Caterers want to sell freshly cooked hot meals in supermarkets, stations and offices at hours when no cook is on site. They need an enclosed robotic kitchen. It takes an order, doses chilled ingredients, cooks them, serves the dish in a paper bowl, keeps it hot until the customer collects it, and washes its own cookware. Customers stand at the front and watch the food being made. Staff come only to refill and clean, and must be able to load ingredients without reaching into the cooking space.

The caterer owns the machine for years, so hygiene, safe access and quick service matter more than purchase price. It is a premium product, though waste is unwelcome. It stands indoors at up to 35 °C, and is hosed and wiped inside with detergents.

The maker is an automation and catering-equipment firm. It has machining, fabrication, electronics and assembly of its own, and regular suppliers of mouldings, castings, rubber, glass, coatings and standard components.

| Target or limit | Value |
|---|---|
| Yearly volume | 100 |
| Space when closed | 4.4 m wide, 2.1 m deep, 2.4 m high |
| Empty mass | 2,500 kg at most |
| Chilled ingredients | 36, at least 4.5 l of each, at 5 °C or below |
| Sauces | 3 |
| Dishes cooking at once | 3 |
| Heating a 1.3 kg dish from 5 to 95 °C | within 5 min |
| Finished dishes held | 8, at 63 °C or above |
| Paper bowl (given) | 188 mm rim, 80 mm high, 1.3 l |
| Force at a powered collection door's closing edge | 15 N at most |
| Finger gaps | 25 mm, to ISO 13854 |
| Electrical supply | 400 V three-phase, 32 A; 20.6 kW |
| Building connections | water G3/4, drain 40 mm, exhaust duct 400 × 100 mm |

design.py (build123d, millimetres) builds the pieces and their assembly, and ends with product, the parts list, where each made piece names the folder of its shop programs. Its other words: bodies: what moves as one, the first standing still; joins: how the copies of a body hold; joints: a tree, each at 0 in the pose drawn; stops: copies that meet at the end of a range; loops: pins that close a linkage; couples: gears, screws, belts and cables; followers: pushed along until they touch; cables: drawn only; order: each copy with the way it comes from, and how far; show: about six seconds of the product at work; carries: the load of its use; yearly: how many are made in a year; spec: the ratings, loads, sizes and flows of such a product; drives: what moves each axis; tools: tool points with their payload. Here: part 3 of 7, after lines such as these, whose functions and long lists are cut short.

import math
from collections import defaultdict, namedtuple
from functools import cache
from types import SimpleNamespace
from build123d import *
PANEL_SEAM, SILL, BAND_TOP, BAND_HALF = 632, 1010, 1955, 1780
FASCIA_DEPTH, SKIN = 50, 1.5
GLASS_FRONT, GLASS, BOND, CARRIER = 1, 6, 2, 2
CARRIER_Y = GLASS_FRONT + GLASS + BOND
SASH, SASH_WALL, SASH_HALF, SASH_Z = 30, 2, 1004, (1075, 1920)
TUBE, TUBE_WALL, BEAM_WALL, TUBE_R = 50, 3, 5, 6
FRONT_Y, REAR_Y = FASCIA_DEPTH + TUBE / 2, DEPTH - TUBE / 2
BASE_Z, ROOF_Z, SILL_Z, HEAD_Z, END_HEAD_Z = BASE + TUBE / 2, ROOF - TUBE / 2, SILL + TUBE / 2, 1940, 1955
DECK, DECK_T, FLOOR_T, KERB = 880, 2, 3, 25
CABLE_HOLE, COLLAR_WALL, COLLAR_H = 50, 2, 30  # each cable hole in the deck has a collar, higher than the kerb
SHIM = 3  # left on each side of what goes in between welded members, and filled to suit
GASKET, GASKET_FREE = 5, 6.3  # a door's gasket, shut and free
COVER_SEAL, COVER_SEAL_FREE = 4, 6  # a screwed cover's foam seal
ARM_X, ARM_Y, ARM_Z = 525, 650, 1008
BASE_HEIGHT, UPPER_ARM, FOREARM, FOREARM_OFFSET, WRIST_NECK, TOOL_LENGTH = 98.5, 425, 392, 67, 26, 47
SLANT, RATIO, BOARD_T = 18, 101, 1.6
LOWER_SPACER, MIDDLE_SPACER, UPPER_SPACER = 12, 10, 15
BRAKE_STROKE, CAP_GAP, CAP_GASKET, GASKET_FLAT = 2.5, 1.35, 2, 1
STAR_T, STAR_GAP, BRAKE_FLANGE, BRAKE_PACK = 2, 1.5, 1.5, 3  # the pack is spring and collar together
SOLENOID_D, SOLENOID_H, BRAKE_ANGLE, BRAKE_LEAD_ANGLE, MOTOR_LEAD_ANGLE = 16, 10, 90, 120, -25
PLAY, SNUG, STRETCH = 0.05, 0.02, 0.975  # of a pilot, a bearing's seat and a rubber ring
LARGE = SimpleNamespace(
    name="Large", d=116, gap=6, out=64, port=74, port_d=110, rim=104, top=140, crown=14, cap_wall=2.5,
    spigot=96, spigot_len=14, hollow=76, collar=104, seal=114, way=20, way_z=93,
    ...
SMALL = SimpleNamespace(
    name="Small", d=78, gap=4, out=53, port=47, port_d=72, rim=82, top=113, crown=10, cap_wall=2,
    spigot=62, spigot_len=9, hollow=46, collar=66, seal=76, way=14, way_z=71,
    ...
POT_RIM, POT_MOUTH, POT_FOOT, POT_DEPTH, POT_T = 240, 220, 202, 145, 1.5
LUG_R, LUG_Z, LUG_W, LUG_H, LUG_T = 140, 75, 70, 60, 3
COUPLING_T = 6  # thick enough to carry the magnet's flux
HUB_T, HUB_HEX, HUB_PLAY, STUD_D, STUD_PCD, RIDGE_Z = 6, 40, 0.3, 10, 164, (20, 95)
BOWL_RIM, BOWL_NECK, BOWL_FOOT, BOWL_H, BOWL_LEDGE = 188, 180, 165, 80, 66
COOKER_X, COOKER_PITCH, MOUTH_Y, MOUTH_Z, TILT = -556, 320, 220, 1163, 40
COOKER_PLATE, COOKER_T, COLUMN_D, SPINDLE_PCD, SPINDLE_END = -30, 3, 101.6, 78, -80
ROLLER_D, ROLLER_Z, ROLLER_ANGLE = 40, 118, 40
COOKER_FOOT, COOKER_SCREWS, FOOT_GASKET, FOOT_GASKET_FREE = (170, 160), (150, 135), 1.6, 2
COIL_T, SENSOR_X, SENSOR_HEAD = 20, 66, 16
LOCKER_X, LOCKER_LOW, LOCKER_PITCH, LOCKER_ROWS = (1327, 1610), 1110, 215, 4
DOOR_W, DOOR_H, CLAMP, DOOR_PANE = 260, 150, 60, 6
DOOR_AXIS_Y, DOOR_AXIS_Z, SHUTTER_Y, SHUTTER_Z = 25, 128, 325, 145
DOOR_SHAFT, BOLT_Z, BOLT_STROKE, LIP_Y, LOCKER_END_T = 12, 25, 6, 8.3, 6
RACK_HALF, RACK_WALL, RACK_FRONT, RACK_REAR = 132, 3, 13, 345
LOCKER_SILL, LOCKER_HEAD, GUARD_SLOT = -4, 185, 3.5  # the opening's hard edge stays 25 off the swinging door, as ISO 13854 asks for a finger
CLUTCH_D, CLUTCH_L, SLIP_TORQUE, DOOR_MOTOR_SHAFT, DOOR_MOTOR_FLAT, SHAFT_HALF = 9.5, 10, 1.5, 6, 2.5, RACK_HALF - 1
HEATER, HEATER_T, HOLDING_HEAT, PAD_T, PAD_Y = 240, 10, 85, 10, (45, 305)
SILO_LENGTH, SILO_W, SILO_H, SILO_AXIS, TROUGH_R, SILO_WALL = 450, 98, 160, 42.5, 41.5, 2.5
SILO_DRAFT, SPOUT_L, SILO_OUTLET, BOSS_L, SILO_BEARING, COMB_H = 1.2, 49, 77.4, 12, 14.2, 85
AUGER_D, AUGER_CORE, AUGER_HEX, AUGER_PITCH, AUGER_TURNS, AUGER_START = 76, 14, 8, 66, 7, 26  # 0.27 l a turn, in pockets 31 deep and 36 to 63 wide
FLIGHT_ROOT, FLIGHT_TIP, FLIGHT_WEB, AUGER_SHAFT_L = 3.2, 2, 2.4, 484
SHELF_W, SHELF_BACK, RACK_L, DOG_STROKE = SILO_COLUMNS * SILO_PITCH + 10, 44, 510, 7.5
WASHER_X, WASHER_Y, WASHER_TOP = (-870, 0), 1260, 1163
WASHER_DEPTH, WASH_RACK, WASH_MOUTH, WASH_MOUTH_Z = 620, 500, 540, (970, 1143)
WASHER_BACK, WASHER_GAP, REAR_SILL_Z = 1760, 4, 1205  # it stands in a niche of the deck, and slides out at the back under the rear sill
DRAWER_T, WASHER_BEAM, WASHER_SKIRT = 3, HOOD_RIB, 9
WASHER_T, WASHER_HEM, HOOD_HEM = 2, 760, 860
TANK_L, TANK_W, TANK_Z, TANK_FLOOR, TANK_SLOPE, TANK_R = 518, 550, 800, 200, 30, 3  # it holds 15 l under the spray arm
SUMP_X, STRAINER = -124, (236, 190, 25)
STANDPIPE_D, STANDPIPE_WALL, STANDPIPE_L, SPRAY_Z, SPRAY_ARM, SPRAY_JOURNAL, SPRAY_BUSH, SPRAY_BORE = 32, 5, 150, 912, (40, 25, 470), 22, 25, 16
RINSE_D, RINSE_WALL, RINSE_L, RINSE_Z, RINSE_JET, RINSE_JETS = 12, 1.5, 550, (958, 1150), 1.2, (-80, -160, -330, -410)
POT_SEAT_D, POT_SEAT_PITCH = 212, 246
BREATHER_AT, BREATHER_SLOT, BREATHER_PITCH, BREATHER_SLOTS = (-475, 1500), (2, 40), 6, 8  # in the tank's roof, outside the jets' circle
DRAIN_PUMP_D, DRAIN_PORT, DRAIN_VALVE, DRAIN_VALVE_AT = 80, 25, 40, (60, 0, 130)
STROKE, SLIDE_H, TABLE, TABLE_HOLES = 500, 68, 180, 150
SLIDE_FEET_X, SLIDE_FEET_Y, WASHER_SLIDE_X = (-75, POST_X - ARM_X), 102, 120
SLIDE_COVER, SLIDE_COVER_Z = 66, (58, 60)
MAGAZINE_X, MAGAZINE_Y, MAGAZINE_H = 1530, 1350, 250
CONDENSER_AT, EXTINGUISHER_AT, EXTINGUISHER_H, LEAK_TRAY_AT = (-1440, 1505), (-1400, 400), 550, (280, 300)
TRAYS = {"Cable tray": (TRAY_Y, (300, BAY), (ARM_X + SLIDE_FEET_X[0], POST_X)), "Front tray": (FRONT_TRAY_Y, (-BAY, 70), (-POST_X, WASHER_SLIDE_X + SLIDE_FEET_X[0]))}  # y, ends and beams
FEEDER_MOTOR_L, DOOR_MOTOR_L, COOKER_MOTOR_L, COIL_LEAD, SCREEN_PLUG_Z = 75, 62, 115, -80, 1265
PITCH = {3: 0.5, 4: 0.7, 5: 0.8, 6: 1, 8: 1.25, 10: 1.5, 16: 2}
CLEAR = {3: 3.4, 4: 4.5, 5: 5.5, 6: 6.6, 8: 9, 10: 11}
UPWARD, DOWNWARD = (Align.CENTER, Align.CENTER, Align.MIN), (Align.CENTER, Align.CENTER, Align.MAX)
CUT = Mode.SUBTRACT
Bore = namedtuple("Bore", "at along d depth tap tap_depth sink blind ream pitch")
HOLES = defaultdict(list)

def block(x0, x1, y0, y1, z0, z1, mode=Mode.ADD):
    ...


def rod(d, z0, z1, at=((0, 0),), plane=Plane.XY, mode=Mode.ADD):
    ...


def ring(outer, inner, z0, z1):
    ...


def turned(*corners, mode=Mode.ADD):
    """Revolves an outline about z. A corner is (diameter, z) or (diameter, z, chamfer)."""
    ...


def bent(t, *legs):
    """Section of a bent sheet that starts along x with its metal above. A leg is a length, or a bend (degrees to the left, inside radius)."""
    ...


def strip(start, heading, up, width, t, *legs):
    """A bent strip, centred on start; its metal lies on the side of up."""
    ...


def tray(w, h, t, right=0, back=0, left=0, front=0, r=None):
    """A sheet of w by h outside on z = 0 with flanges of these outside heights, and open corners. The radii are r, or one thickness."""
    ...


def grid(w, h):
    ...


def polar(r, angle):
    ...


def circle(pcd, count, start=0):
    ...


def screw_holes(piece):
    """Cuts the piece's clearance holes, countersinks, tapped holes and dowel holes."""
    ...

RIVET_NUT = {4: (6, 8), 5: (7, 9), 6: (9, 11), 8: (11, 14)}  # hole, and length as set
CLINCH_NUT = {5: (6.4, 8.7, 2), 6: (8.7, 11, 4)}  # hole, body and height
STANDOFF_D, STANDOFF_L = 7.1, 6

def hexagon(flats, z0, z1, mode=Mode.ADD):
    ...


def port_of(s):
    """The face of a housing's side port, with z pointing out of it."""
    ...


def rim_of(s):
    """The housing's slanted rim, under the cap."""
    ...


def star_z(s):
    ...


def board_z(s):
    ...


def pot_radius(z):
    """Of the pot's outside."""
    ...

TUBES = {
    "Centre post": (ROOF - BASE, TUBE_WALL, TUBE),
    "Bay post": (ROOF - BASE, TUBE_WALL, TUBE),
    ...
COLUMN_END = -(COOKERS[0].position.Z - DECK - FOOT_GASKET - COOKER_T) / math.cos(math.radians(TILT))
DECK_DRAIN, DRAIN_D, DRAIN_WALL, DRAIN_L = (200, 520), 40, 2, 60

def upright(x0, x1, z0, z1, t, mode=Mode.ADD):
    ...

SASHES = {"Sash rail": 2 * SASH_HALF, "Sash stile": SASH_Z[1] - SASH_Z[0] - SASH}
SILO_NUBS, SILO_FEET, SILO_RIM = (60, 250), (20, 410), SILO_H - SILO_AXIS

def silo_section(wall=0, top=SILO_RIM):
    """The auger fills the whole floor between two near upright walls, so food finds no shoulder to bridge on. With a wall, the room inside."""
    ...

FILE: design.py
def silo_end(side):
    """The outer face of the silo's end at the motor (-1) or at the spout (1), with z outward."""
    return Plane((SILO_LENGTH * (side > 0), 0, 0), z_dir=(side, 0, -math.tan(math.radians(SILO_DRAFT))))


def silo_body(wall=0, above=0):
    """The silo's outside, or with a wall the room in it. The auger lies along x."""
    section = silo_section(wall, SILO_RIM + above)
    with BuildPart() as body:
        extrude(Pos(-10, 0, 0) * section, SILO_LENGTH + 20, dir=(1, 0, 0))
        for side in (-1, 1):
            split(bisect_by=silo_end(side).offset(-wall), keep=Keep.BOTTOM)
        if wall:
            ends = body.faces().sort_by(Axis.X)
            fillet([e for end in (ends[0], ends[-1]) for e in end.edges() if e.center().Z < SILO_RIM], 3)
    return body.part


def silo_bore(side):
    """The hub's bearing (-1), or the inside of the spout (1)."""
    d, x, length = (SILO_OUTLET, SILO_LENGTH, SPOUT_L) if side > 0 else (SILO_BEARING, 0, BOSS_L)
    with BuildPart() as bore, Locations(Pos(x - side * 6, 0, 0) * Rot(0, 90 * side, 0)):
        Cone(d / 2 - 0.06, d / 2 + length / 100, length + 6, align=UPWARD)
    return bore.part


def make_silo():
    """The spout is as wide as the trough. It encloses the auger's last flight, which meters the food, and bears its free end."""
    outside, room, bores = silo_body(), silo_body(SILO_WALL, 5), [silo_bore(side) for side in (-1, 1)]
    with BuildPart() as silo:
        for wall, mode in ((0, Mode.ADD), (SILO_WALL, CUT)):  # grip, open below
            for x, taper in ((0, 0), (-30, 0.4 if wall else -0.4)):
                with BuildSketch(Plane.YZ.offset(x)), Locations((0, SILO_RIM - 15 - wall + taper)):
                    Rectangle(84 - 2 * (wall - taper), 26 + x / 2, align=(Align.CENTER, Align.MAX))
            loft(mode=mode)
        add(outside)
        with Locations(Pos(SILO_LENGTH - 1, 0, 0) * Rot(0, 90, 0)):
            Cone(TROUGH_R - 0.3, TROUGH_R - 0.75, SPOUT_L + 1, align=UPWARD)
        with Locations(Pos(1, 0, 0) * Rot(0, -90, 0)):
            Cone(9.8, 9.6, BOSS_L + 1, align=UPWARD)
        for x in SILO_FEET:
            for z, t, width in ((-SILO_AXIS, 1.6, 66), (-18, 2.2, 67)):
                with BuildSketch(Plane.XY.offset(z)), Locations((x, 0)):
                    Rectangle(t, width)
            loft()
        with Locations(*[(x, 0, -2 - SILO_AXIS) for x in SILO_NUBS]):
            Cone(1.8, 2.3, 3.5, align=UPWARD)  # these drop into the shelf and latch the silo
        add([room, *bores], mode=CUT)
    return silo.part


def make_silo_lid():
    """It stands over both ends of the silo, for a finger."""
    with BuildPart() as lid:
        with BuildSketch():
            RectangleRounded(SILO_LENGTH + 30, SILO_W, 6)
        extrude(amount=2)
        with BuildSketch():
            RectangleRounded(SILO_LENGTH - 1, SILO_W - 6.5, 4)
            RectangleRounded(SILO_LENGTH - 4, SILO_W - 9.5, 2.5, mode=CUT)
        extrude(amount=-3)
    return lid.part


def make_hub_seal():
    """A V-ring on the auger's hub; its lip runs on the silo's end wall."""
    with BuildPart() as seal:
        turned((14 * STRETCH, HUB_SHOULDER), (14 * STRETCH, 4), (20, 2), (20, 2.8), (16, 4.5), (20, 4.8), (20, HUB_SHOULDER))
    return seal.part


def make_auger():
    """A left-hand screw, moulded over its shaft. Flat half flights lean in turn, so that it leaves a mould parted at x = 0; the webs between them stir the food."""
    r, rise, half = AUGER_D / 2, AUGER_PITCH / 4, FLIGHT_ROOT / 2
    tips = [((-1) ** k * r, AUGER_START + 2 * k * rise) for k in range(2 * AUGER_TURNS + 1)]
    start, end = tips[0][1] - half, tips[-1][1] + half
    with BuildPart() as auger:
        rod(AUGER_CORE, start, end)  # the flights meet it without a fillet
        for y, z in tips:
            with BuildSketch(Plane.YZ):
                Polygon((0, z - rise - half), (y, z - half), (y, z + half), (0, z + rise + half), align=None)
            extrude(amount=FLIGHT_WEB / 2, both=True)
        for (y, low), (_, high) in zip(tips, tips[1:]):
            for x, t in ((FLIGHT_WEB / 2, FLIGHT_ROOT), (r + 1, FLIGHT_TIP)):
                with BuildSketch(Plane.YZ.offset(math.copysign(x, y))):
                    Polygon((y, low - t / 2), (y, low + t / 2), (-y, high + t / 2), (-y, high - t / 2), align=None)
            loft(ruled=True)
        rod(AUGER_D - 0.2, start, end, mode=Mode.INTERSECT)
        rod(AUGER_CORE, HUB_FACE, start)
        hexagon(AUGER_HEX, HUB_FACE, end, CUT)
    return auger.part


def make_auger_shaft():
    with BuildPart() as shaft:
        hexagon(AUGER_HEX, 0, AUGER_SHAFT_L)
    return shaft.part


HUB_SLOT, HUB_SLOT_DEPTH, HUB_TAIL, HUB_SHOULDER, HUB_POCKET, CLIP_GROOVE, CLIP_Z = 4.4, 8, -25, 7.5, 9.3, 12, -BOSS_L - 1.6
HUB_D, HUB_FLOOR, HUB_FACE = 22, 12, 22

def make_auger_hub(slotted=True):
    with BuildPart() as hub:
        turned((0, HUB_TAIL), (14, HUB_TAIL, 1), (14, CLIP_Z), (CLIP_GROOVE, CLIP_Z), (CLIP_GROOVE, CLIP_Z + 1.5), (14, CLIP_Z + 1.5),
               (14, HUB_SHOULDER), (HUB_D, HUB_SHOULDER), (HUB_D, HUB_FACE, 1), (HUB_POCKET, HUB_FACE), (HUB_POCKET, HUB_FLOOR), (0, HUB_FLOOR))
        if slotted:
            block(-10, 10, -HUB_SLOT / 2, HUB_SLOT / 2, HUB_TAIL, HUB_TAIL + HUB_SLOT_DEPTH, CUT)
    return hub.part


def make_auger_clip():
    with BuildPart() as clip:
        ring(23, 12, 0, 1.3)
        block(0, 12, -5.2, 5.2, 0, 1.3, CUT)
    return clip.part


def make_gear_motor(name, d, length, ears, shaft):
    """A gear motor with a two-eared flange; its shaft points along z."""
    with BuildPart() as motor:
        rod(d, -length, 0)
        block(-ears / 2 - 5, ears / 2 + 5, -6, 6, -3, 0)
        rod(shaft + 0.1, -12, 0, mode=CUT)
        screw_holes(name)
    return motor.part


def make_feeder_shaft():
    with BuildPart() as shaft:
        turned((0, -12), (10, -12), (10, 0.5), (12, 0.5), (12, SHELF_BACK + HUB_TAIL - 1), (0, SHELF_BACK + HUB_TAIL - 1))
        rod(10, 10 - DOG_STROKE, 12, mode=CUT)
        block(-4.55, 4.55, -2.05, 2.05, 12, SHELF_BACK, CUT)
    return shaft.part


def make_feeder_dog():
    """The shaft's sprung blade. A hub at any angle pushes it back, and it springs into the slot within half a turn."""
    with BuildPart() as dog:
        block(-4.5, 4.5, -2, 2, 12, SHELF_BACK + HUB_TAIL + HUB_SLOT_DEPTH - 1)
        chamfer(dog.edges().group_by(Axis.Z)[-1], 0.8)
        rod(9.9, 10, 12)
    return dog.part


def make_evaporator():
    with BuildPart() as unit:
        block(-200, 200, -260, 260, 0, 3)
        block(-175, 175, -260, 260, 3, 150)
        rod(210, 0, 150, [(0, -125), (0, 125)], mode=CUT)
        block(-10, 10, -250, 250, 120, 130)
        rod(90, 70, 130, [(0, -125), (0, 125)])
        screw_holes("Evaporator")
    return unit.part


# ---------------------------------------------------------------- Cookers, below the pots' rims

ROLLERS = [polar(pot_radius(ROLLER_Z) + ROLLER_D / 2 - 0.1, -90 + k * ROLLER_ANGLE) for k in (-1, 1)]
BRACKET_Z, MOTOR_PCD = ROLLER_Z + 13, 51


def make_cooker_foot():
    with BuildPart() as foot:
        with BuildSketch():
            RectangleRounded(*COOKER_FOOT, 12)
            Circle(46, mode=CUT)
        extrude(amount=COOKER_T)
        screw_holes("Cooker foot")
    return foot.part


def make_cooker_column():
    with BuildPart() as column:
        ring(COLUMN_D, COLUMN_D - 4, COLUMN_END - 60, COOKER_PLATE - COOKER_T)
        split(bisect_by=Plane(Pos(0, 0, COLUMN_END) * Rot(-TILT, 0, 0)))
    return column.part


def make_cooker_cradle():
    """The plate under the shell, folded up and back to carry the two rim rollers."""
    low, t = COOKER_PLATE - COOKER_T, COOKER_T
    with BuildPart() as cradle:
        strip((0, 70, low), (0, -1, 0), (0, 0, 1), 210, t, 220, (90, t), BRACKET_Z - low - 3 * t, (90, t), 68)
        rod(POT_RIM - 8, BRACKET_Z - 1, BRACKET_Z + t + 1, mode=CUT)
        rod(62, low, low + t, mode=CUT)
        rod(14, low, low + t, [(0, COIL_LEAD)], mode=CUT)
        screw_holes("Cooker cradle")
    return cradle.part


def make_cooker_shell():
    with BuildPart() as shell:
        revolve(Plane.XZ * Pos(31, 0) * bent(SKIN, 82, (88, 10), 52), Axis.Z)
        screw_holes("Cooker shell")
    return shell.part


def make_induction_coil():
    with BuildPart() as coil:
        turned((96, 0), (224, 0), (236, 12), (236, 50), (220, 50), (220, 30), (208, COIL_T), (96, COIL_T))
        screw_holes("Induction coil")
    return coil.part


def make_spindle_housing():
    seat, race = COOKER_PLATE + SKIN, 35 - SNUG
    with BuildPart() as housing:
        turned((race, SPINDLE_END, 0.5), (61.5, SPINDLE_END, 1), (61.5, seat), (88, seat), (88, seat + 6, 0.5), (46, seat + 6), (46, -12, 0.5),
               (race, -12, 0.5), (race, -29), (31, -29), (31, -48), (race, -48))
        screw_holes("Spindle housing")
    return housing.part


def make_spindle(milled=True):
    """Its hexagon ends in a cone, which leads the pot's hub on."""
    with BuildPart() as spindle:
        turned((0, -HUB_T), (HUB_HEX + 7, -HUB_T), (HUB_HEX + 7, -4), (HUB_HEX - 3, -0.5), (0, -0.5))
        if milled:
            hexagon(HUB_HEX, -HUB_T, 0, Mode.INTERSECT)
        turned((0, -76), (17 + SNUG / 2, -76, 0.5), (17 + SNUG / 2, -19), (20, -19, 0.5), (20, -10), (52, -10), (52, -HUB_T), (0, -HUB_T))
        screw_holes("Spindle")
    return spindle.part


def make_pot_sensor():
    """Looks up through the coil at the pot's cooking floor, between its hub and its feet"""
    with BuildPart() as sensor:
        rod(8, -24, 0)
        hexagon(12, 0, 4)
        rod(9, 4, SENSOR_HEAD)
    return sensor.part


def make_foot_gasket():
    with BuildPart() as gasket:
        with BuildSketch():
            RectangleRounded(*COOKER_FOOT, 12)
            Circle(48, mode=CUT)
            with Locations(*grid(*COOKER_SCREWS)):
                Circle(CLEAR[5] / 2, mode=CUT)
        extrude(amount=FOOT_GASKET_FREE)
    return gasket.part


def make_lip_seal():
    with BuildPart() as seal:
        turned((19.6, 3), (31, 3), (31, 0), (35, 0), (35, 6), (19.6, 6))
    return seal.part


def make_cooker_motor():
    with BuildPart() as motor:
        turned((0, -COOKER_MOTOR_L), (42, -COOKER_MOTOR_L), (42, -4), (60, -4), (60, 0), (35 - PLAY, 0), (35 - PLAY, 2), (8.1, 2), (8.1, -12), (0, -12))
        screw_holes("Cooker motor")
    return motor.part


def make_cooker_motor_shaft():
    with BuildPart() as shaft:
        rod(7.98, -12, 20)
        block(3.5, 5, -4, 4, 6, 20, CUT)
    return shaft.part


def make_roller_stud():
    with BuildPart() as stud:
        turned((0, -2), (14, -2), (14, -0.1), (10, -0.1), (10, 10.1), (14, 10.1), (14, 13), (6, 13), (6, 21), (0, 21))
    return stud.part


def make_roller():
    with BuildPart() as roller:
        ring(ROLLER_D, 10.1, 0, 10)
    return roller.part


# ---------------------------------------------------------------- Lockers

RACK_LOW, RACK_HIGH, HEATER_Y, HEATER_SWITCH_AT = SILL + TUBE + SHIM, END_HEAD_Z - TUBE / 2 - SHIM, 160, (265, 1086)
LOCKER_AXES = [(y, LOCKER_LOW + row * LOCKER_PITCH + z) for row in range(LOCKER_ROWS) for y, z in ((DOOR_AXIS_Y, DOOR_AXIS_Z), (SHUTTER_Y, SHUTTER_Z))]


def make_locker_wall():
    with BuildPart() as wall:
        block(0, RACK_WALL, RACK_FRONT, RACK_REAR, RACK_LOW, RACK_HIGH)
        rod(10, 0, RACK_WALL, LOCKER_AXES, Plane.YZ, CUT)
        rod(8, 0, RACK_WALL, [(HEATER_Y, LOCKER_LOW + row * LOCKER_PITCH - 20) for row in range(LOCKER_ROWS)], Plane.YZ, CUT)  # heaters' leads
        screw_holes("Locker wall")
    return wall.part


def make_locker_end():
    """It starts behind the top door's swing."""
    with BuildPart() as end:
        block(-RACK_HALF, RACK_HALF, FRONT_Y - 12, RACK_REAR - 2 * SKIN, 0, LOCKER_END_T)
        screw_holes("Locker end")
    return end.part


def make_locker_floor():
    """Its front lip holds spills, and stops a door that is pushed in."""
    with BuildPart() as floor:
        tray(2 * RACK_HALF, RACK_REAR - LIP_Y, SKIN, right=-12, back=-44, left=-12, front=9)
    return floor.part


def make_locker_heater():
    """A heater mat on a backing of silicone sponge, which also keeps a hand in the locker below off it."""
    with BuildPart() as heater:
        Box(HEATER, HEATER, HEATER_T, align=DOWNWARD)
    return heater.part


def make_locker_pad():
    """Insulates a rack's wall, between the drives of its doors and of its shutters"""
    with BuildPart() as pad:
        block(-PAD_T / 2, PAD_T / 2, *PAD_Y, LOCKER_LOW, RACK_HIGH)
        rod(16, -PAD_T, PAD_T, [(HEATER_Y, LOCKER_LOW + row * LOCKER_PITCH - 20) for row in range(1, LOCKER_ROWS)], Plane.YZ, CUT)
    return pad.part


def make_heater_switch():
    with BuildPart() as box:
        Box(32, 90, 3, align=UPWARD)
        Box(32, 64, 40, align=UPWARD)
        screw_holes("Heater switch")
    return box.part


def make_finger_guard():
    """A soft lip that closes the opening over a door, and folds away from a finger. Its root hooks behind the carrier"""
    back, drop, half = CARRIER_Y + CARRIER, LOCKER_HEAD - DOOR_H - GUARD_SLOT, RACK_HALF - GLASS
    with BuildPart() as guard:
        block(0.3 - RACK_HALF, RACK_HALF - 0.3, GLASS_FRONT, GLASS_FRONT + SKIN, -drop, 0)
        fillet(guard.edges().filter_by(Axis.Y).group_by(Axis.Z)[-1], GLASS)
        block(-half, half, GLASS_FRONT, back + SKIN, -SKIN, 0)
        block(-half, half, back, back + SKIN, 0, 10)
    return guard.part


def make_door_shaft():
    """Its ends keep the door off the rack's walls."""
    with BuildPart() as shaft:
        rod(DOOR_SHAFT, -SHAFT_HALF, SHAFT_HALF)
        screw_holes("Door shaft")
    return shaft.part


def make_door_clamp():
    """One of the two squares at the top of a door; the same piece serves both sides."""
    with BuildPart() as clamp:
        tray(CLAMP, CLAMP, 2, right=DOOR_AXIS_Y + 10)
        offset = DOOR_AXIS_Z - DOOR_H + CLAMP / 2
        rod(DOOR_SHAFT + 0.3, CLAMP / 2 - 3, CLAMP / 2, [(offset, DOOR_AXIS_Y), (-offset, DOOR_AXIS_Y)], Plane.YZ, CUT)
    return clamp.part


def make_door_pane():
    with BuildPart() as pane:
        upright(5 - DOOR_W / 2, DOOR_W / 2 - 5, 0, DOOR_H, DOOR_PANE)
    return pane.part


def make_door_frame():
    with BuildPart() as frame:
        block(-DOOR_W / 2, DOOR_W / 2, -1, 1, 0, 70)
        block(23 - DOOR_W / 2, DOOR_W / 2 - 47, -1, 1, 14, 70, CUT)
        fillet(frame.edges().filter_by(Axis.Y), 2)
    return frame.part


def make_door_lug():
    """Stands behind the frame's wide side, and takes the door's bolt"""
    with BuildPart() as lug:
        block(-RACK_WALL / 2, RACK_WALL / 2, 2, DOOR_AXIS_Y + 11, BOLT_Z - 12, BOLT_Z + 12)
        fillet(lug.edges().filter_by(Axis.X).group_by(Axis.Y)[-1], 6)
        rod(7.5, -RACK_WALL, RACK_WALL, [(DOOR_AXIS_Y, BOLT_Z)], Plane.YZ, CUT)
    return lug.part


def make_shutter():
    with BuildPart() as shutter:
        tray(DOOR_W, SHUTTER_Z + 8, SKIN, right=24, left=24, front=12)
        for d, z in ((DOOR_SHAFT + 0.3, SHUTTER_Z), (7.5, BOLT_Z)):
            rod(d, -DOOR_W, DOOR_W, [(z - SHUTTER_Z / 2 - 7, 14)], Plane.YZ, CUT)
    return shutter.part


def make_pivot_plug():
    """Screwed to the shaft's end, it turns in the rack's wall."""
    end = RACK_HALF + RACK_WALL - SHAFT_HALF
    with BuildPart() as plug:
        turned((CLEAR[4], -3), (14, -3), (14, -1), (9.7, -1), (9.7, end, 0.4), (CLEAR[4], end))
    return plug.part


def make_flap_lock(name):
    with BuildPart() as lock:
        rod(20, -42, 0)
        block(-21, 21, -6, 6, -3, 0)
        turned((0, -15 - BOLT_STROKE), (9.1, -15 - BOLT_STROKE), (9.1, -12), (6.1, -12), (6.1, 0), (0, 0), mode=CUT)
        screw_holes(name)
    return lock.part


def make_flap_bolt():
    with BuildPart() as bolt:
        turned((0, -15), (9, -15), (9, -12), (6, -12), (6, 9.5, 1), (0, 9.5))
    return bolt.part


def make_door_motor_shaft():
    d = DOOR_MOTOR_SHAFT - SNUG
    with BuildPart() as shaft:
        turned((0, -12), (d, -12), (d, 17, 0.4), (0, 17))
        block(DOOR_MOTOR_FLAT, d, -d, d, 3, 17, CUT)
    return shaft.part


def make_slip_clutch():
    """A hub in a waved spring ring, pressed into the door's shaft; the motor's flatted shaft slides into it. It holds the open door's 0.5 N m,
    and slips under 12 N at the door's edge; the controller then runs the door shut until its bolt senses it. Drawn as one"""
    with BuildPart() as clutch:
        turned((0, -CLUTCH_L), (CLUTCH_D + 2 * SNUG, -CLUTCH_L, 0.4), (CLUTCH_D + 2 * SNUG, 0), (0, 0))
        with BuildSketch():
            Circle(DOOR_MOTOR_SHAFT / 2)
            split(bisect_by=Plane.YZ.offset(DOOR_MOTOR_FLAT + SNUG / 2), keep=Keep.BOTTOM)
        extrude(amount=-CLUTCH_L, mode=CUT)
    return clutch.part


# ---------------------------------------------------------------- Slides, pedestals, washer and bowl magazine

def make_slide_rail():
    """A covered ball screw slide with its servo, about the table's middle at the start of the stroke."""
    start, end = -TABLE / 2, STROKE + TABLE / 2
    with BuildPart() as rail:
        block(start - 20, end + 40, -65, 65, 0, 50)
        block(start, end, -45, 45, 8, 50, CUT)
        block(start - 20, end + 40, -SLIDE_COVER, SLIDE_COVER, 50, SLIDE_COVER_Z[1])
        block(start, end, -SLIDE_COVER, SLIDE_COVER, 50, SLIDE_COVER_Z[0], CUT)  # without the lips that seal this slit
        block(end + 40, end + 150, -30, 30, 0, 60)
        for x in SLIDE_FEET_X:
            block(x - 20, x + 20, -SLIDE_FEET_Y - 14, SLIDE_FEET_Y + 14, 0, 8)
        rod(16.1, start - 14, end + 120, [(0, 30)], Plane.YZ, CUT)
        for x in (-40, STROKE + 50):
            block(x - 12, x + 12, 65, 77, 25, 45)  # end switch
        screw_holes("Slide rail")
    return rail.part


def make_slide_table():
    with BuildPart() as table:
        block(-TABLE / 2, TABLE / 2, -44.95, 44.95, 8.05, 50.1)
        block(-TABLE / 2, TABLE / 2, -TABLE / 2, TABLE / 2, 50.1, SLIDE_H)
        block(-TABLE, TABLE, -SLIDE_COVER - 0.5, SLIDE_COVER + 0.5, SLIDE_COVER_Z[0] - 0.5, SLIDE_COVER_Z[1] + 0.5, CUT)  # the cover passes through
        rod(16.1, -TABLE, TABLE, [(0, 30)], Plane.YZ, CUT)
        screw_holes("Slide table")
    return table.part


def make_slide_screw():
    with BuildPart() as screw:
        rod(16, -TABLE / 2 - 14, STROKE + TABLE / 2 + 120)
    return screw.part


PEDESTAL_D, PEDESTAL_WALL, PEDESTAL_FOOT, PEDESTAL_TOP, CONNECTOR_L = 101.6, 8, 10, 20, 38


def make_pedestal_foot():
    with BuildPart() as foot:
        with BuildSketch():
            RectangleRounded(TABLE, TABLE, 12)
            Circle(CABLE_HOLE / 2, mode=CUT)
        extrude(amount=PEDESTAL_FOOT)
        screw_holes("Pedestal foot")
    return foot.part


def make_pedestal_column(name, level):
    with BuildPart() as column:
        ring(PEDESTAL_D, PEDESTAL_D - 2 * PEDESTAL_WALL, 0, ARM_Z - PEDESTAL_TOP - PEDESTAL_FOOT - level)
        screw_holes(name)
    return column.part


def make_cable_sleeve():
    """Seals a coil's lead in cradle and shell."""
    with BuildPart() as sleeve:
        turned((10.1, -COOKER_T - SKIN), (13.9, -COOKER_T - SKIN, 0.5), (13.9, 0), (19, 0), (19, 3), (12.5, 20), (10.1, 20))
    return sleeve.part


def make_pedestal_top():
    with BuildPart() as top:
        turned((0, -PEDESTAL_TOP), (158, -PEDESTAL_TOP, 1), (158, 0, 1), (0, 0))
        screw_holes("Pedestal top")
    return top.part


def make_arm_connector():
    """The socket in the back of an arm's base, with its plug."""
    with BuildPart() as connector:
        turned((0, -12), (16, -12, 1), (16, 0), (24, 0), (24, 3), (18, 3), (18, 8), (22, 8), (22, 22), (18, 22), (18, CONNECTOR_L, 3), (0, CONNECTOR_L))
    return connector.part


WASHER_FRONT, WASHER_L = WASHER_Y - WASHER_DEPTH / 2, WASHER_X[1] - WASHER_X[0]
WASHER_MID, TANK_X = Vector(sum(WASHER_X) / 2, (WASHER_FRONT + WASHER_BACK) / 2), WASHER_X[1] - WASHER_T - TANK_L / 2
RINSE_PIPES = [(WASHER_Y + k * POT_SEAT_PITCH / 2, z) for z, ks in zip(RINSE_Z, ((1, -1), (-1, 1))) for k in ks]


def make_washer_base():
    with BuildPart() as base:
        Box(WASHER_L, WASHER_BACK - WASHER_FRONT, WASHER_T, align=UPWARD)
        fillet(base.edges().filter_by(Axis.Z), 6)
        screw_holes("Washer base")
    return base.part


def make_washer_side(mouth=False):
    """One side of the casing; the one with the drawer's mouth also closes the tank."""
    with BuildPart() as side:
        block(0, WASHER_T, WASHER_FRONT, WASHER_BACK, WASHER_HEM, WASHER_TOP)
        fillet(side.edges().filter_by(Axis.X), 2 * SKIN)
        if mouth:
            block(0, WASHER_T, WASHER_Y - WASH_MOUTH / 2, WASHER_Y + WASH_MOUTH / 2, *WASH_MOUTH_Z, CUT)
    return side.part


def make_washer_hood():
    """Top, front and back of the casing, and the tank's roof. The tank breathes through its slots into the cell."""
    with BuildPart() as hood:
        tray(WASHER_L - 2 * WASHER_T, WASHER_BACK - WASHER_FRONT, SKIN, back=WASHER_TOP - HOOD_HEM, front=WASHER_TOP - HOOD_HEM)
        with Locations((BREATHER_AT[0] - WASHER_MID.X, WASHER_MID.Y - BREATHER_AT[1])), GridLocations(BREATHER_PITCH, 0, BREATHER_SLOTS, 1):
            Box(*BREATHER_SLOT, SKIN, align=UPWARD, mode=CUT)
    return hood.part


def make_wash_tank():
    """Its floor slopes to the sump from both walls."""
    run = (TANK_W - TANK_FLOOR) / 2 - TANK_R - SKIN
    wall = WASHER_TOP - TANK_Z - 2 * SKIN - TANK_R - run * math.tan(math.radians(TANK_SLOPE))
    with BuildPart() as tank:
        for side in (-1, 1):
            strip((0, 0, 0), (0, side, 0), (0, 0, 1), TANK_L, SKIN, TANK_FLOOR / 2, (TANK_SLOPE, TANK_R), run / math.cos(math.radians(TANK_SLOPE)), (90 - TANK_SLOPE, TANK_R), wall)
        rod(STANDPIPE_D + 0.3, 0, SKIN, mode=CUT)
        rod(DRAIN_D - 2 * DRAIN_WALL, 0, SKIN, [(SUMP_X - TANK_X, 0)], mode=CUT)
    return tank.part


def make_tank_end():
    with BuildPart() as end:
        block(0, WASHER_T, WASHER_Y - TANK_W / 2 - 5, WASHER_Y + TANK_W / 2 + 5, TANK_Z - 5, WASHER_TOP - SKIN)
        rod(RINSE_D + 0.3, 0, WASHER_T, RINSE_PIPES, Plane.YZ, CUT)
    return end.part


def make_pipe(name, d, wall, length):
    with BuildPart() as pipe:
        ring(d, d - 2 * wall, 0, length)
        screw_holes(name)
    return pipe.part


def make_strainer():
    """Covers the sump's outlet, and lifts out through the mouth."""
    length, width, high = STRAINER
    with BuildPart() as strainer:
        tray(length, width, SKIN, *[high] * 4)
        with GridLocations(12, 0, 17, 1):
            Box(3, width - 40, 2 * SKIN, mode=CUT)
    return strainer.part


def make_spray_spindle():
    """Passes through the arm into the standpipe, where a set screw holds it; the water leaves by its cross hole, inside the arm."""
    shank, head = SPRAY_JOURNAL - 0.3, SPRAY_ARM[1] + 2.5
    with BuildPart() as spindle:
        turned((SPRAY_BORE, -26), (shank, -26, 1), (shank, head), (30, head), (30, head + 4, 1), (0, head + 4), (0, 21), (SPRAY_BORE, 21))
        screw_holes("Spray spindle")
    return spindle.part


def make_spray_bush():
    with BuildPart() as bush:
        turned((SPRAY_JOURNAL, -2), (STANDPIPE_D - 1, -2), (STANDPIPE_D - 1, 0), (SPRAY_BUSH + 0.08, 0), (SPRAY_BUSH + 0.08, 5, 0.4), (SPRAY_JOURNAL, 5))
    return bush.part


def make_spray_end():
    with BuildPart() as end:
        with BuildSketch():
            RectangleRounded(*SPRAY_ARM[:2], 2 * SASH_WALL)
        extrude(amount=WASHER_T)
    return end.part


def make_pump(name, d, inlet, outlet):
    """A centrifugal pump of this diameter on its foot. It draws along x, and delivers upward."""
    axis = [(0, d / 2 + 10)]
    with BuildPart() as pump:
        Box(0.6 * d, d + 40, 3, align=UPWARD)
        Box(0.6 * d, d / 2, d / 2, align=UPWARD)
        rod(0.85 * d, -d / 2, d / 2, axis, Plane.YZ)  # motor
        rod(d, d / 2, d, axis, Plane.YZ)  # volute
        rod(inlet, d, d + 30, axis, Plane.YZ)
        rod(outlet, d / 2, d + 40, [(0.75 * d, 0)])
        screw_holes(name)
    return pump.part


def make_drain_pump():
    """The tank stands above the trap, so a valve on the pump's outlet stays shut unless the pump runs. The two are drawn as one"""
    plain = make_pump("Drain pump", DRAIN_PUMP_D, DRAIN_PORT, DRAIN_PORT)
    with BuildPart() as pump:
        add(plain)
        with Locations(DRAIN_VALVE_AT):
            Box(DRAIN_VALVE, DRAIN_VALVE, DRAIN_VALVE)
            Cylinder(DRAIN_PORT / 2, DRAIN_VALVE, align=UPWARD)
        rod(DRAIN_VALVE - 4, 0, 1.5 * DRAIN_VALVE, plane=Plane(DRAIN_VALVE_AT, z_dir=(0, 1, 0)))  # coil
    return pump.part


def make_rinse_boiler():
    with BuildPart() as boiler:
        Box(240, 220, 3, align=UPWARD)
        Box(240, 80, 40, align=UPWARD)
        rod(180, -170, 170, [(0, 105)], Plane.YZ)
        rod(90, 170, 210, [(0, 105)], Plane.YZ)  # the element's terminal cover
        rod(12, 180, 220, [(-130, 0), (130, 0)])
        screw_holes("Rinse boiler")
    return boiler.part


def make_washer_unit(name, w, depth, high, heads=(), head_d=0):
    """A control box on its foot, or a valve block with its coils on top."""
    with BuildPart() as unit:
        Box(w, depth, high, align=UPWARD)
        Box(w - 20, depth + 40, 3, align=UPWARD)
        if heads:
            rod(head_d, high, high + 30, [(x, 0) for x in heads])
        screw_holes(name)
    return unit.part


def make_washer_front():
    with BuildPart() as front:
        strip((TABLE / 2, 0, 0), (-1, 0, 0), (0, 0, 1), WASHER_DEPTH - 10, 3, TABLE / 2 + WASHER_SLIDE_X - GASKET - 6, (90, 3), WASHER_TOP - DECK - SLIDE_H - 9)
        for side in (-1, 1):
            block(-TABLE / 2 + 10, TABLE, side * (TABLE / 2 + 10), side * WASHER_DEPTH, 0, 3, CUT)
        screw_holes("Washer front")
    return front.part


def make_wash_rack():
    """Three pots lie mouth down over its round openings; run out, the furthest asks 750 of the left arm's 817. The far corner only drains."""
    *seats, corner = grid(POT_SEAT_PITCH, POT_SEAT_PITCH)
    with BuildPart() as rack:
        tray(WASH_RACK, WASH_RACK, 2, 25, 25, 25, 25)
        rod(POT_SEAT_D, 0, 2, seats, mode=CUT)
        with Locations(corner), GridLocations(36, 0, 6, 1):
            Box(20, 200, 6, mode=CUT)
    return rack.part


def make_wash_rack_arm():
    """Carries a side of the rack from the drawer's front; its nose leads over the washer's sill."""
    with BuildPart() as arm:
        with BuildSketch(Plane.XZ) as outline:
            Polygon((0, 0), (0, 120), (-15, 120), (-70, 30), (-WASH_RACK - 25, 30), (-WASH_RACK - 25, 12), (-WASH_RACK, 0), align=None)
            fillet([v for v in outline.vertices() if v.X < 0], 6)
        extrude(amount=DRAWER_T / 2, both=True)
    return arm.part


def make_washer_rib():
    """Ties the drawer's front and its beam to the foot on the slide's table."""
    with BuildPart() as rib:
        with BuildSketch(Plane.XZ):
            Polygon((WASHER_BEAM, 0), (195, 0), (195, 12), (12, 140), (0, 140), (0, WASHER_BEAM), (WASHER_BEAM, WASHER_BEAM), align=None)
        extrude(amount=DRAWER_T / 2, both=True)
    return rib.part


def make_magazine_stand():
    with BuildPart() as stand:
        leg = MAGAZINE_H - 12
        strip((-190, 0, 0), (1, 0, 0), (0, 0, 1), 260, 3, 32, (90, 3), leg, (-90, 3), 298, (-90, 3), leg, (90, 3), 32)
        rod(BOWL_RIM + 4, MAGAZINE_H - 4, MAGAZINE_H, mode=CUT)
        screw_holes("Magazine stand")
    return stand.part


def make_magazine_rod():
    with BuildPart() as guide:
        rod(8, 0, 330)
    return guide.part


def make_denester():
    with BuildPart() as unit:
        turned((BOWL_NECK + 1, -40), (250, -40), (250, 0), (BOWL_RIM + 2, 0), (BOWL_RIM + 2, -20), (BOWL_NECK + 1, -20))
        block(-30, 30, 115, 175, -40, 0)
        screw_holes("Denester")
    return unit.part


# ---------------------------------------------------------------- Equipment under the deck

CABINET, CABINET_DEPTH, CABINET_X, CABINET_Y, RAIL_LENGTH = 600, 150, 1440, 1500, 540
CABINET_WAY, CABINET_WAYS = 80, (-220, 0, -110)
CABINET_RIM, CABINET_EAVES = 20, 25
COVER_SCREWS = [(x * (CABINET - CABINET_RIM - 2) / 2, y * (CABINET - CABINET_RIM - 2) / 2) for x in (-1, 0, 1) for y in (-1, 0, 1) if x or y]


def make_floor_unit(name, w, depth, high, fans=0):
    """A housed unit with a foot strip at each side."""
    with BuildPart() as unit:
        Box(w, depth, high, align=UPWARD)
        fillet(unit.edges().filter_by(Axis.Z), 8)
        Box(w + 50, depth - 30, 3, align=UPWARD)
        if fans:
            rod(80, depth / 2 - 6, depth / 2, [((k - (fans - 1) / 2) * 110, high / 2) for k in range(fans)], Plane.XZ, CUT)
        screw_holes(name)
    return unit.part


def make_condensing_unit():
    with BuildPart() as unit:
        Box(450, 480, 3, align=UPWARD)
        rod(190, 3, 230, [(0, -120)])  # compressor
        fillet(unit.edges().sort_by(Axis.Z)[-1], 60)
        block(-190, 190, 160, 293, 3, 340)  # condenser
        block(-189, 189, 235, 293, 4, 339, CUT)  # its cowl leads the warm air to the vents
        rod(280, 70, 160, [(175, 0)], Plane.ZX)  # fan
        screw_holes("Condensing unit")
    return unit.part


def make_extinguisher():
    with BuildPart() as unit:
        Box(250, 180, 3, align=UPWARD)
        turned((0, 3), (170, 3), (170, 480, 55), (40, 480), (40, EXTINGUISHER_H), (0, EXTINGUISHER_H))
        screw_holes("Extinguisher")
    return unit.part


def make_pan(w, depth, high):
    with BuildPart() as pan:  # EN 631
        with BuildSketch():
            RectangleRounded(w, depth, 30)
        extrude(amount=high)
        offset(amount=-1, openings=pan.faces().sort_by(Axis.Z)[-1])
    return pan.part


def make_can():
    with BuildPart() as can:
        Box(150, 190, 250, align=UPWARD)
        fillet(can.edges().filter_by(Axis.Z), 20)
        rod(50, 250, 280, [(0, 50)])
    return can.part


def make_switch_cabinet():
    """Back and sides; floor, roof and rim are seam-welded to them."""
    with BuildPart() as box:
        tray(CABINET, CABINET - 4, 2, right=CABINET_DEPTH, left=CABINET_DEPTH)
        rod(CABLE_HOLE, -CABINET, CABINET, [(y, CABINET_WAY) for y in CABINET_WAYS], Plane.YZ, CUT)
        screw_holes("Switch cabinet")
    return box.part


def make_cabinet_end(name, eaves=0):
    """The floor, or the roof, whose eaves shed drips past the cover."""
    with BuildPart() as end:
        Box(CABINET, 2, CABINET_DEPTH + eaves, align=UPWARD)
        screw_holes(name)
    return end.part


def make_cabinet_rim(name, t):
    """The welded rim of the opening, or the seal that lies on it."""
    with BuildPart() as rim:
        block(-CABINET / 2, CABINET / 2, -CABINET / 2, CABINET / 2 - 2, 0, t)
        Box(CABINET - 2 * CABINET_RIM, CABINET - 2 * CABINET_RIM, t, align=UPWARD, mode=CUT)
        screw_holes(name)
    return rim.part


def make_cabinet_cover():
    with BuildPart() as cover:
        tray(CABINET + 10, CABINET - 6, 2, right=30, left=30)
        screw_holes("Cabinet cover")
    return cover.part


def make_din_rail():
    with BuildPart() as rail:  # EN 60715, 35 x 7.5
        block(-RAIL_LENGTH / 2, RAIL_LENGTH / 2, -13.5, 13.5, 0, 7.5)
        block(-RAIL_LENGTH / 2, RAIL_LENGTH / 2, -17.5, 17.5, 6.5, 7.5)
        block(-RAIL_LENGTH / 2, RAIL_LENGTH / 2, -12.5, 12.5, 1, 7.5, CUT)
        screw_holes("DIN rail")
    return rail.part


# Width, height and depth of the switchgear
SWITCHGEAR = {"Residual current breaker": (72, 85, 70), "Breaker bank": (180, 85, 70), "Contactor": (45, 85, 90),
              "Power supply": (110, 125, 125), "PLC": (160, 100, 75), "Safety relay": (45, 100, 115), "Terminal strip": (120, 70, 45),
              "Load breakers": (216, 85, 70), "Motor contactor": (45, 85, 90), "Branch protector": (42, 90, 110)}


def make_switchgear(name):
    w, h, depth = SWITCHGEAR[name]
    with BuildPart() as unit:
        block(-w / 2, w / 2, -h / 2, h / 2, 5, depth - 12)
        block(-w / 2, w / 2, -22.5, 22.5, depth - 12, depth)
        block(-w, w, -17.5, 17.5, 6.5, 7.5, CUT)
        block(-w, w, -16, 16, 5, 6.5, CUT)
    return unit.part


def make_cable_tray(name):
    start, end = TRAYS[name][1]
    with BuildPart() as channel:
        strip((0, 20, 0), (0, 1, 0), (0, 0, -1), end - start, SKIN, 34.5, (90, 4), 109, (90, 4), 109, (90, 4), 24.5)
        screw_holes(name)
    return channel.part


# ---------------------------------------------------------------- Where each copy sits, what holds it, and when it goes in

PLACES, BODIES = defaultdict(list), defaultdict(list, frame=[])
JOINS, JOINTS, COUPLES, DRIVES, STOPS, LOOPS, FOLLOWERS, TOOLS, CABLES, ORDER, EARTHS = ([] for _ in range(11))
INSERTS = defaultdict(lambda: defaultdict(list))
X, Y, Z = Vector(1, 0, 0), Vector(0, 1, 0), Vector(0, 0, 1)
FLIP, ALONG_X, ALONG_Y = Rot(180, 0, 0), Rot(0, 90, 0), Rot(-90, 0, 0)


def spot(at, *point):
    return (at * Pos(*point)).position


def way(at, *direction):
    return spot(at, *(direction or (0, 0, 1))) - at.position


def facing(point, direction):
    return Plane(point, z_dir=direction).location


def place_of(copy):
    piece, _, number = copy.rpartition("-")
    return PLACES[piece][int(number) - 1]


def put(piece, at, body="frame", **joins):
    """A new copy, with its joins as kind=other copy or copies."""
    PLACES[piece].append(at)
    copy = f"{piece}-{len(PLACES[piece])}"
    BODIES[body].append(copy)
    for kind, others in joins.items():
        JOINS.extend([copy, other, kind] for other in ([others] if isinstance(others, str) else others))
    return copy


def step(steps, copies, *moves, **words):
    """A step of the order; the moves lead from the place outward."""
    if len(moves) == 1:
        words.update({"from": moves[0].normalized(), "travel": moves[0].length})
    elif moves:
        words["path"] = moves
    steps.append({"put": list(copies), **words})
    return copies


def fit(steps, piece, at, *moves, body="frame", **joins):
    return step(steps, [put(piece, at, body, **joins)], *moves)[0]


def fit_group(steps, name, inner, *moves):
    steps.append({"group": name, "steps": inner})
    step(steps, ["@" + name], *moves)


def hole(copy, at, d, depth, tap=0, tap_depth=0, sink=0, blind=False, ream=False, pitch=0):
    """A hole along -z of a place, noted in the coordinates of the copy's piece."""
    own = place_of(copy).inverse() * at
    bore = Bore(tuple(round(v, 4) + 0 for v in own.position), tuple(round(-v, 7) + 0 for v in way(own)), d, depth, tap, tap_depth, sink, blind, ream, pitch)
    known = HOLES[copy.rpartition("-")[0]]
    middle = lambda h: Vector(h.at) + Vector(h.along) * h.depth / 2
    if not any((middle(h) - middle(bore)).length < 0.01 for h in known):
        known.append(bore)


def tapped(copy, at, d, reach=0, wall=0, fine=0):
    """A thread through a wall, or a blind one for a screw that goes in by reach."""
    pitch = fine or PITCH[d]
    depth = wall or math.ceil(reach + 1.5 * pitch)
    hole(copy, at, round(d - pitch + 0.01, 1), wall or depth + math.ceil(2 * pitch), d, depth, blind=not wall, pitch=pitch)


def insert(piece, at, out, host, body="frame", join="press"):
    """A nut, stud or socket that is set in its tube or sheet, from the side out, before that goes in."""
    copy = put(piece, at, body, **{join: host})
    INSERTS[host][tuple(round(v, 6) for v in out)].append(copy)
    return copy


def set_inserts(steps):
    for k, entry in reversed(list(enumerate(steps))):
        if "group" in entry:
            set_inserts(entry["steps"])
        elif (host := entry["put"][0]) in INSERTS:
            inner, name = [{"put": [host]}], host.lower() + " with inserts"
            for out, inserted in INSERTS[host].items():
                step(inner, inserted, Vector(out) * 25)
            steps[k:k + 1] = [{"group": name, "steps": inner}, {**entry, "put": ["@" + name]}] if k else inner


def captive_nut(copy, at, d, wall, body="frame"):
    """A wall thinner than its screw isn't tapped: a tube takes a rivet nut, and a sheet a clinch nut from behind."""
    if copy.rpartition("-")[0] in (*TUBES, *SASHES, "Hoop", "Lock block"):
        hole(copy, at, RIVET_NUT[d][0], wall)
        insert(f"Rivet nut M{d}", at, way(at), copy, body, "crimp")
    else:
        hole(copy, at, CLINCH_NUT[d][0], wall)
        insert(f"Clinch nut M{d}", at * Pos(0, 0, -wall) * FLIP, -way(at), copy, body)


def stud_and_nut(steps, d, at, sheet, wall, grip, *then):
    """A clinch stud that stands out of a sheet's face, and its lock nut over a grip."""
    hole(sheet, at, d, wall)
    insert(f"Clinch stud M{d}x16", at * Pos(0, 0, -wall), -way(at), sheet)
    fit(steps, f"Lock nut M{d}", at * Pos(0, 0, grip), way(at) * 25, *then)


def earth_stud(steps, at, sheet, wall):
    stud_and_nut(steps, 5, at, sheet, wall, 2)
    EARTHS.append(at * Pos(8, 0, 2))  # the wire's ring lug and toothed washer under the nut aren't drawn

def screws(steps, kind, d, length, places, through, into, wall=0, body="frame", then=(), gap=0):
    """Screws through [(copy, thickness), ...] and the gap that a shim or gasket fills, into a copy's threads, blind or through its wall."""
    copies = []
    for at in places:
        grip = 0
        for copy, thickness in through:
            sunk = kind == "Sunk" and not grip
            hole(copy, at * Pos(0, 0, -grip), CLEAR[d], thickness + 0.5 * sunk, sink=round(2.24 * d + 0.04, 1) * sunk)
            grip += thickness
        grip += gap
        if into and 0 < wall < d:
            captive_nut(into, at * Pos(0, 0, -grip), d, wall, body)
        elif into:
            tapped(into, at * Pos(0, 0, -grip), d, length - grip, wall)
        copies.append(put(f"{kind} screw M{d}x{length}", at, body))
    return step(steps, copies, way(places[0]) * (length + 5), *then)


def seal_cover(places, cover, seal, rim):
    """Screws a cover over its seal, down on to standoffs that limit the squeeze. The places lie on the rim's face."""
    for at in places:
        hole(rim, at, STANDOFF_D, STANDOFF_L - COVER_SEAL)
        hole(seal, at * FLIP, STANDOFF_D + 0.8, COVER_SEAL_FREE)
        insert("Standoff M5x6", at * Pos(0, 0, COVER_SEAL - STANDOFF_L), -way(at), rim)
    screws(ORDER, "Button", 5, 10, [at * Pos(0, 0, COVER_SEAL + 2) for at in places], [(cover, 2)], None)


def bearing(steps, name, at, move, shaft, shaft_body, seat, seat_body):
    step(steps, [put(f"Bearing {name} inner", at, shaft_body, press=shaft), put(f"Bearing {name} outer", at, seat_body, press=seat)], move)


def hinge(name, on, at, span=None, **words):
    """A hinge about z of a place; it moves the body of the same name."""
    JOINTS.append({"name": name, "type": "hinge", "on": on, "moves": name, "at": at.position, "axis": way(at), **({"range": span} if span else {}), **words})


def slide(name, on, at, stroke, stopping, **words):
    """A slide along z of a place, with the two copies that meet at its ends."""
    JOINTS.append({"name": name, "type": "slide", "on": on, "moves": name, "at": at.position, "axis": way(at), "range": [0, stroke], **words})
    STOPS.extend({"joint": name, "at": end, "between": stopping} for end in (0, stroke))


def drive(joint, by, rated, peak, speed, brake=False):
    DRIVES.append({"joint": joint, "by": by, "rated": rated, "peak": peak, "speed": speed, "brake": brake})


def cable(d, *points, finish="black rubber"):
    """Points are (body, place), or places on the frame."""
    CABLES.append({"d": d, "finish": finish, "through": [list(p) if isinstance(p, tuple) and isinstance(p[0], str) else ["frame", p] for p in points]})


def loom(d, *points):
    """Three loose PTFE leads side by side: 48 V, its return, and the bus's twisted pair. Points are (body, place)."""
    places, across = [], Vector(1, 1, 1)
    for k, (body, point) in enumerate(points):
        along = (points[min(k + 1, len(points) - 1)][1] - points[max(k - 1, 0)][1]).normalized()
        across = (across - along * across.dot(along)).normalized()
        places.append((body, Plane(point, across, along).location))
    for (x, y), colour in zip(circle(1.2 * d, 3), ("red", "black", "white")):
        cable(d, *[(body, spot(at, x, y, 0)) for body, at in places], finish=colour + " plastic")


def upcoming(piece):
    """The name that the next copy of a piece will have."""
    return f"{piece}-{len(PLACES[piece]) + 1}"


def build_joint(s, name, at, output, on, out_body, flange_piece=None):
    """One joint module, built on the bench. Its housing lies at at, on the body on; its output flange at output, on out_body."""
    steps, up, spin, size = [], way(at), name + " rotor", s.name
    race = "6805" if s is LARGE else "6802"
    face, star, board = s.plate_z + s.plate_t, star_z(s), board_z(s)
    housing = fit(steps, f"{size} housing", at, body=on)
    bearing(steps, race, at * Pos(0, 0, s.front_z), up * 100, upcoming(f"{size} rotor shaft"), spin, housing, on)
    stator = fit(steps, f"{size} stator", at, up * 100, body=on, glue=housing)
    inner = []
    shaft = fit(inner, f"{size} rotor shaft", at, body=spin)
    rotor = fit(inner, f"{size} rotor", at, up * 60, body=spin, glue=shaft)
    fit(inner, f"{size} sleeve bush", at * Pos(0, 0, s.shaft_end), up * 20, body=spin, press=shaft)
    fit_group(steps, spin, inner, up * 110)
    hinge(spin, on, at)
    bearing(steps, race, at * Pos(0, 0, s.rear_z), up * 70, shaft, spin, upcoming(f"{size} end plate"), on)
    plate = fit(steps, f"{size} end plate", at, up * 70, body=on)
    posts = [at * Pos(x, y, 0) for x, y in circle(s.spacer_pcd, 3, 60)]
    for post in posts:
        hole(plate, post * Pos(0, 0, face), CLEAR[3], s.plate_t)
        tapped(housing, post * Pos(0, 0, s.plate_z), 3, 10 - s.plate_t)
    step(steps, [put(f"Spacer M3x{LOWER_SPACER}", post * Pos(0, 0, face), on) for post in posts], up * 50)

    # Brake and motor encoder
    brake = at * Pos(*polar(s.brake_r, BRAKE_ANGLE), face)
    tapped(plate, brake, 4, wall=s.plate_t + 1.5)
    hole(plate, at * Pos(*polar(s.lead_r[0], MOTOR_LEAD_ANGLE), face), 5.5, s.plate_t + 1.5)
    solenoid, pin = step(steps, [put("Brake solenoid", brake, on), put("Brake pin", brake, name + " brake")], up * 60)
    slide(name + " brake", on, brake, BRAKE_STROKE, [pin, solenoid])
    drive(name + " brake", [solenoid, pin], 1, 2, 100)
    fit(steps, f"{size} brake hub", at * Pos(0, 0, star - BRAKE_FLANGE), up * 50, body=spin, press=shaft)
    wheel = fit(steps, f"{size} brake star", at * Pos(0, 0, star), up * 50, body=name + " star")
    spring = fit(steps, f"{size} brake spring", at * Pos(0, 0, star + STAR_T + (s.spring_gap - s.spring_free) / 2), up * 50, body=spin)
    hinge(name + " star", spin, at * Pos(0, 0, star), holds_by=[spring, wheel])
    fit(steps, f"{size} brake collar", at * Pos(0, 0, star + STAR_T + s.spring_gap), up * 50, body=spin, press=shaft)
    fit(steps, f"{size} motor encoder", at, up * 50, body=spin, glue=shaft)
    fit(steps, f"{size} star guard", at * Pos(0, 0, star), up * 50, body=on)
    step(steps, [put(f"Spacer M3x{MIDDLE_SPACER}", post * Pos(0, 0, star + STAR_T), on) for post in posts], up * 40)

    # Reducer and output, with screws of class 12.9. All of the arm's screws are set in thread lock.
    case = put(f"{size} reducer case", at, on)
    cup = put(f"{size} flexspline", output, out_body)
    wave = put(f"{size} wave generator", at, spin, press=shaft)
    step(steps, [case, cup, wave], up * -50)
    d, length, count = s.case_screw
    screws(steps, "Cap", d, length, [at * Pos(x, y, s.case_z[1]) * FLIP for x, y in circle(s.case_pcd, count, 180 / count)], [(case, s.case_z[2] - s.case_z[1])], housing, body=on)
    inner = []
    flange = fit(inner, flange_piece or f"{size} output flange", output, body=out_body)
    fit(inner, f"{size} seal ring", output, up * 120, body=out_body, press=flange)  # the arm's rubber rings are stretched on
    fit_group(steps, name + " output", inner, up * -120)
    d, length, count = s.hub_screw
    screws(steps, "Cap", d, length, [output * Pos(x, y, 0) * FLIP for x, y in circle(s.hub_pcd, count)], [(flange, s.hub_z)], cup, body=out_body)
    sleeve = fit(steps, f"{size} sleeve", output, up * 130, body=out_body, glue=flange)  # its bush centres it while the glue sets
    fit(steps, f"{size} output encoder", output, up * 40, body=out_body, glue=sleeve)

    # Board; the cap goes on once the arm is wired
    fit(steps, f"{size} driver board", at * Pos(0, 0, board), up * 40, body=on)
    step(steps, [put(f"Spacer M3x{UPPER_SPACER}", post * Pos(0, 0, board + BOARD_T), on) for post in posts], up * 40)
    fit(steps, f"{size} cap gasket", at * rim_of(s).location, up * 60, body=on, glue=housing)
    closing = []
    fit(closing, f"{size} cap", at, up * 60, body=on)
    screws(closing, "Cap", 3, 8, [post * Pos(0, 0, board + BOARD_T + UPPER_SPACER + 2) for post in posts], [], None, body=on, then=[up * 30])

    # The motor's and the solenoid's leads pass the star outside its guard.
    near, far = s.lead_r
    rise = ((near - (far - near) / 10, s.stator_z[1]), (near + (far - near) / 10, face), (far - (far - near) / 5, star - 5), (far, star), (far, star + STAR_T), (far, board))
    cable(s.lead, *[(on, spot(at, *polar(r, MOTOR_LEAD_ANGLE), z)) for r, z in rise], finish="orange plastic")
    cable(1.5, (on, spot(brake, -SOLENOID_D / 2, 0, 3)), *[(on, spot(at, *polar(far, BRAKE_LEAD_ANGLE), z)) for z in (star - 3, star + STAR_T, board)], finish="red plastic")

    drive(name, [stator, rotor], s.rated, s.peak, 180, brake=True)
    return SimpleNamespace(steps=steps, closing=closing, housing=housing, flange=flange, gears=[wave, cup])


def side_screws(steps, s, mouth, outer, inner, body):
    """The radial screws that hold a spigot in the port whose face is mouth."""
    d, length, count = s.side_screw
    for k in range(count):
        at = mouth * Rot(0, 0, (k + 0.5) * 360 / count) * Pos(s.port_d / 2, 0, -s.spigot_len / 2) * ALONG_X
        screws(steps, "Sunk", d, length, [at], [(outer, (s.port_d - s.spigot) / 2)], inner, (s.spigot - s.hollow) / 2 + 2.5, body)


def link_pin(steps, at, outer, outside, inner, inside, bore, body):
    """A radial dowel along x of a place: it clocks a bonded joint between an outer and an inner piece of these diameters."""
    hole(outer, at * Pos(outside / 2 + 1, 0, 0) * ALONG_X, 4, (outside - inside) / 2 + 1.5, ream=True)
    hole(inner, at * Pos(inside / 2, 0, 0) * ALONG_X, 4.1, (inside - bore) / 2 + 0.5)
    fit(steps, "Dowel 4x8", at * Pos(outside / 2 - 8.2, 0, 0) * ALONG_X, way(at, 20, 0, 0), body=body, press=outer)


def build_pot(at, body, **joins):
    steps = []
    pot = fit(steps, "Pot", at, body=body)
    lug = fit(steps, "Pot lug", at * LUG * Pos(0, 0, COUPLING_T), way(at, 0, 60, 0), body=body, weld=pot)
    fit(steps, "Coupling plate", at * LUG, way(at, 0, 60, 0), body=body, weld=lug, **joins)
    hub = fit(steps, "Pot hub", at, way(at) * -20, body=body, weld=pot)
    step(steps, [put("Pot foot", at * Pos(x, y, 0), body, weld=pot) for x, y in circle(STUD_PCD, 3, 90)], way(at) * -20)
    for angle in (0, 180):
        ridge = at * Rot(0, 0, angle)
        fit(steps, "Pot ridge", ridge, way(ridge, -20, 0, 0), way(at) * 140, body=body, weld=pot)
    return SimpleNamespace(steps=steps, pot=pot, hub=hub)


LUG = Plane((0, LUG_R, LUG_Z), (1, 0, 0), (0, -1, 0)).location
AXES = ("base", "shoulder", "elbow", "wrist 1", "wrist 2", "wrist 3")


def arm_frames(mount, angles):
    """The places of the six housings and of their output flanges."""
    q = [Rot(0, 0, angle) for angle in angles]
    o1 = mount * Pos(0, 0, BASE_HEIGHT)
    o2 = o1 * q[0] * port_of(LARGE)
    h3 = o2 * q[1] * Pos(UPPER_ARM, 0, 0) * Rot(0, 0, 180)
    o3 = h3 * Rot(0, 0, 180) * q[2]
    h4 = o3 * Pos(FOREARM, 0, SMALL.out - FOREARM_OFFSET) * Rot(0, 180, 0)
    h5 = h4 * q[3] * Pos(0, 0, -WRIST_NECK) * port_of(SMALL).inverse()
    h6 = h5 * q[4] * port_of(SMALL).inverse()
    return [o1 * q[0], o2 * q[1], h3, h4, h5, h6], [o1, o2, o3, h4 * q[3], h5 * q[4], h6 * q[5]]
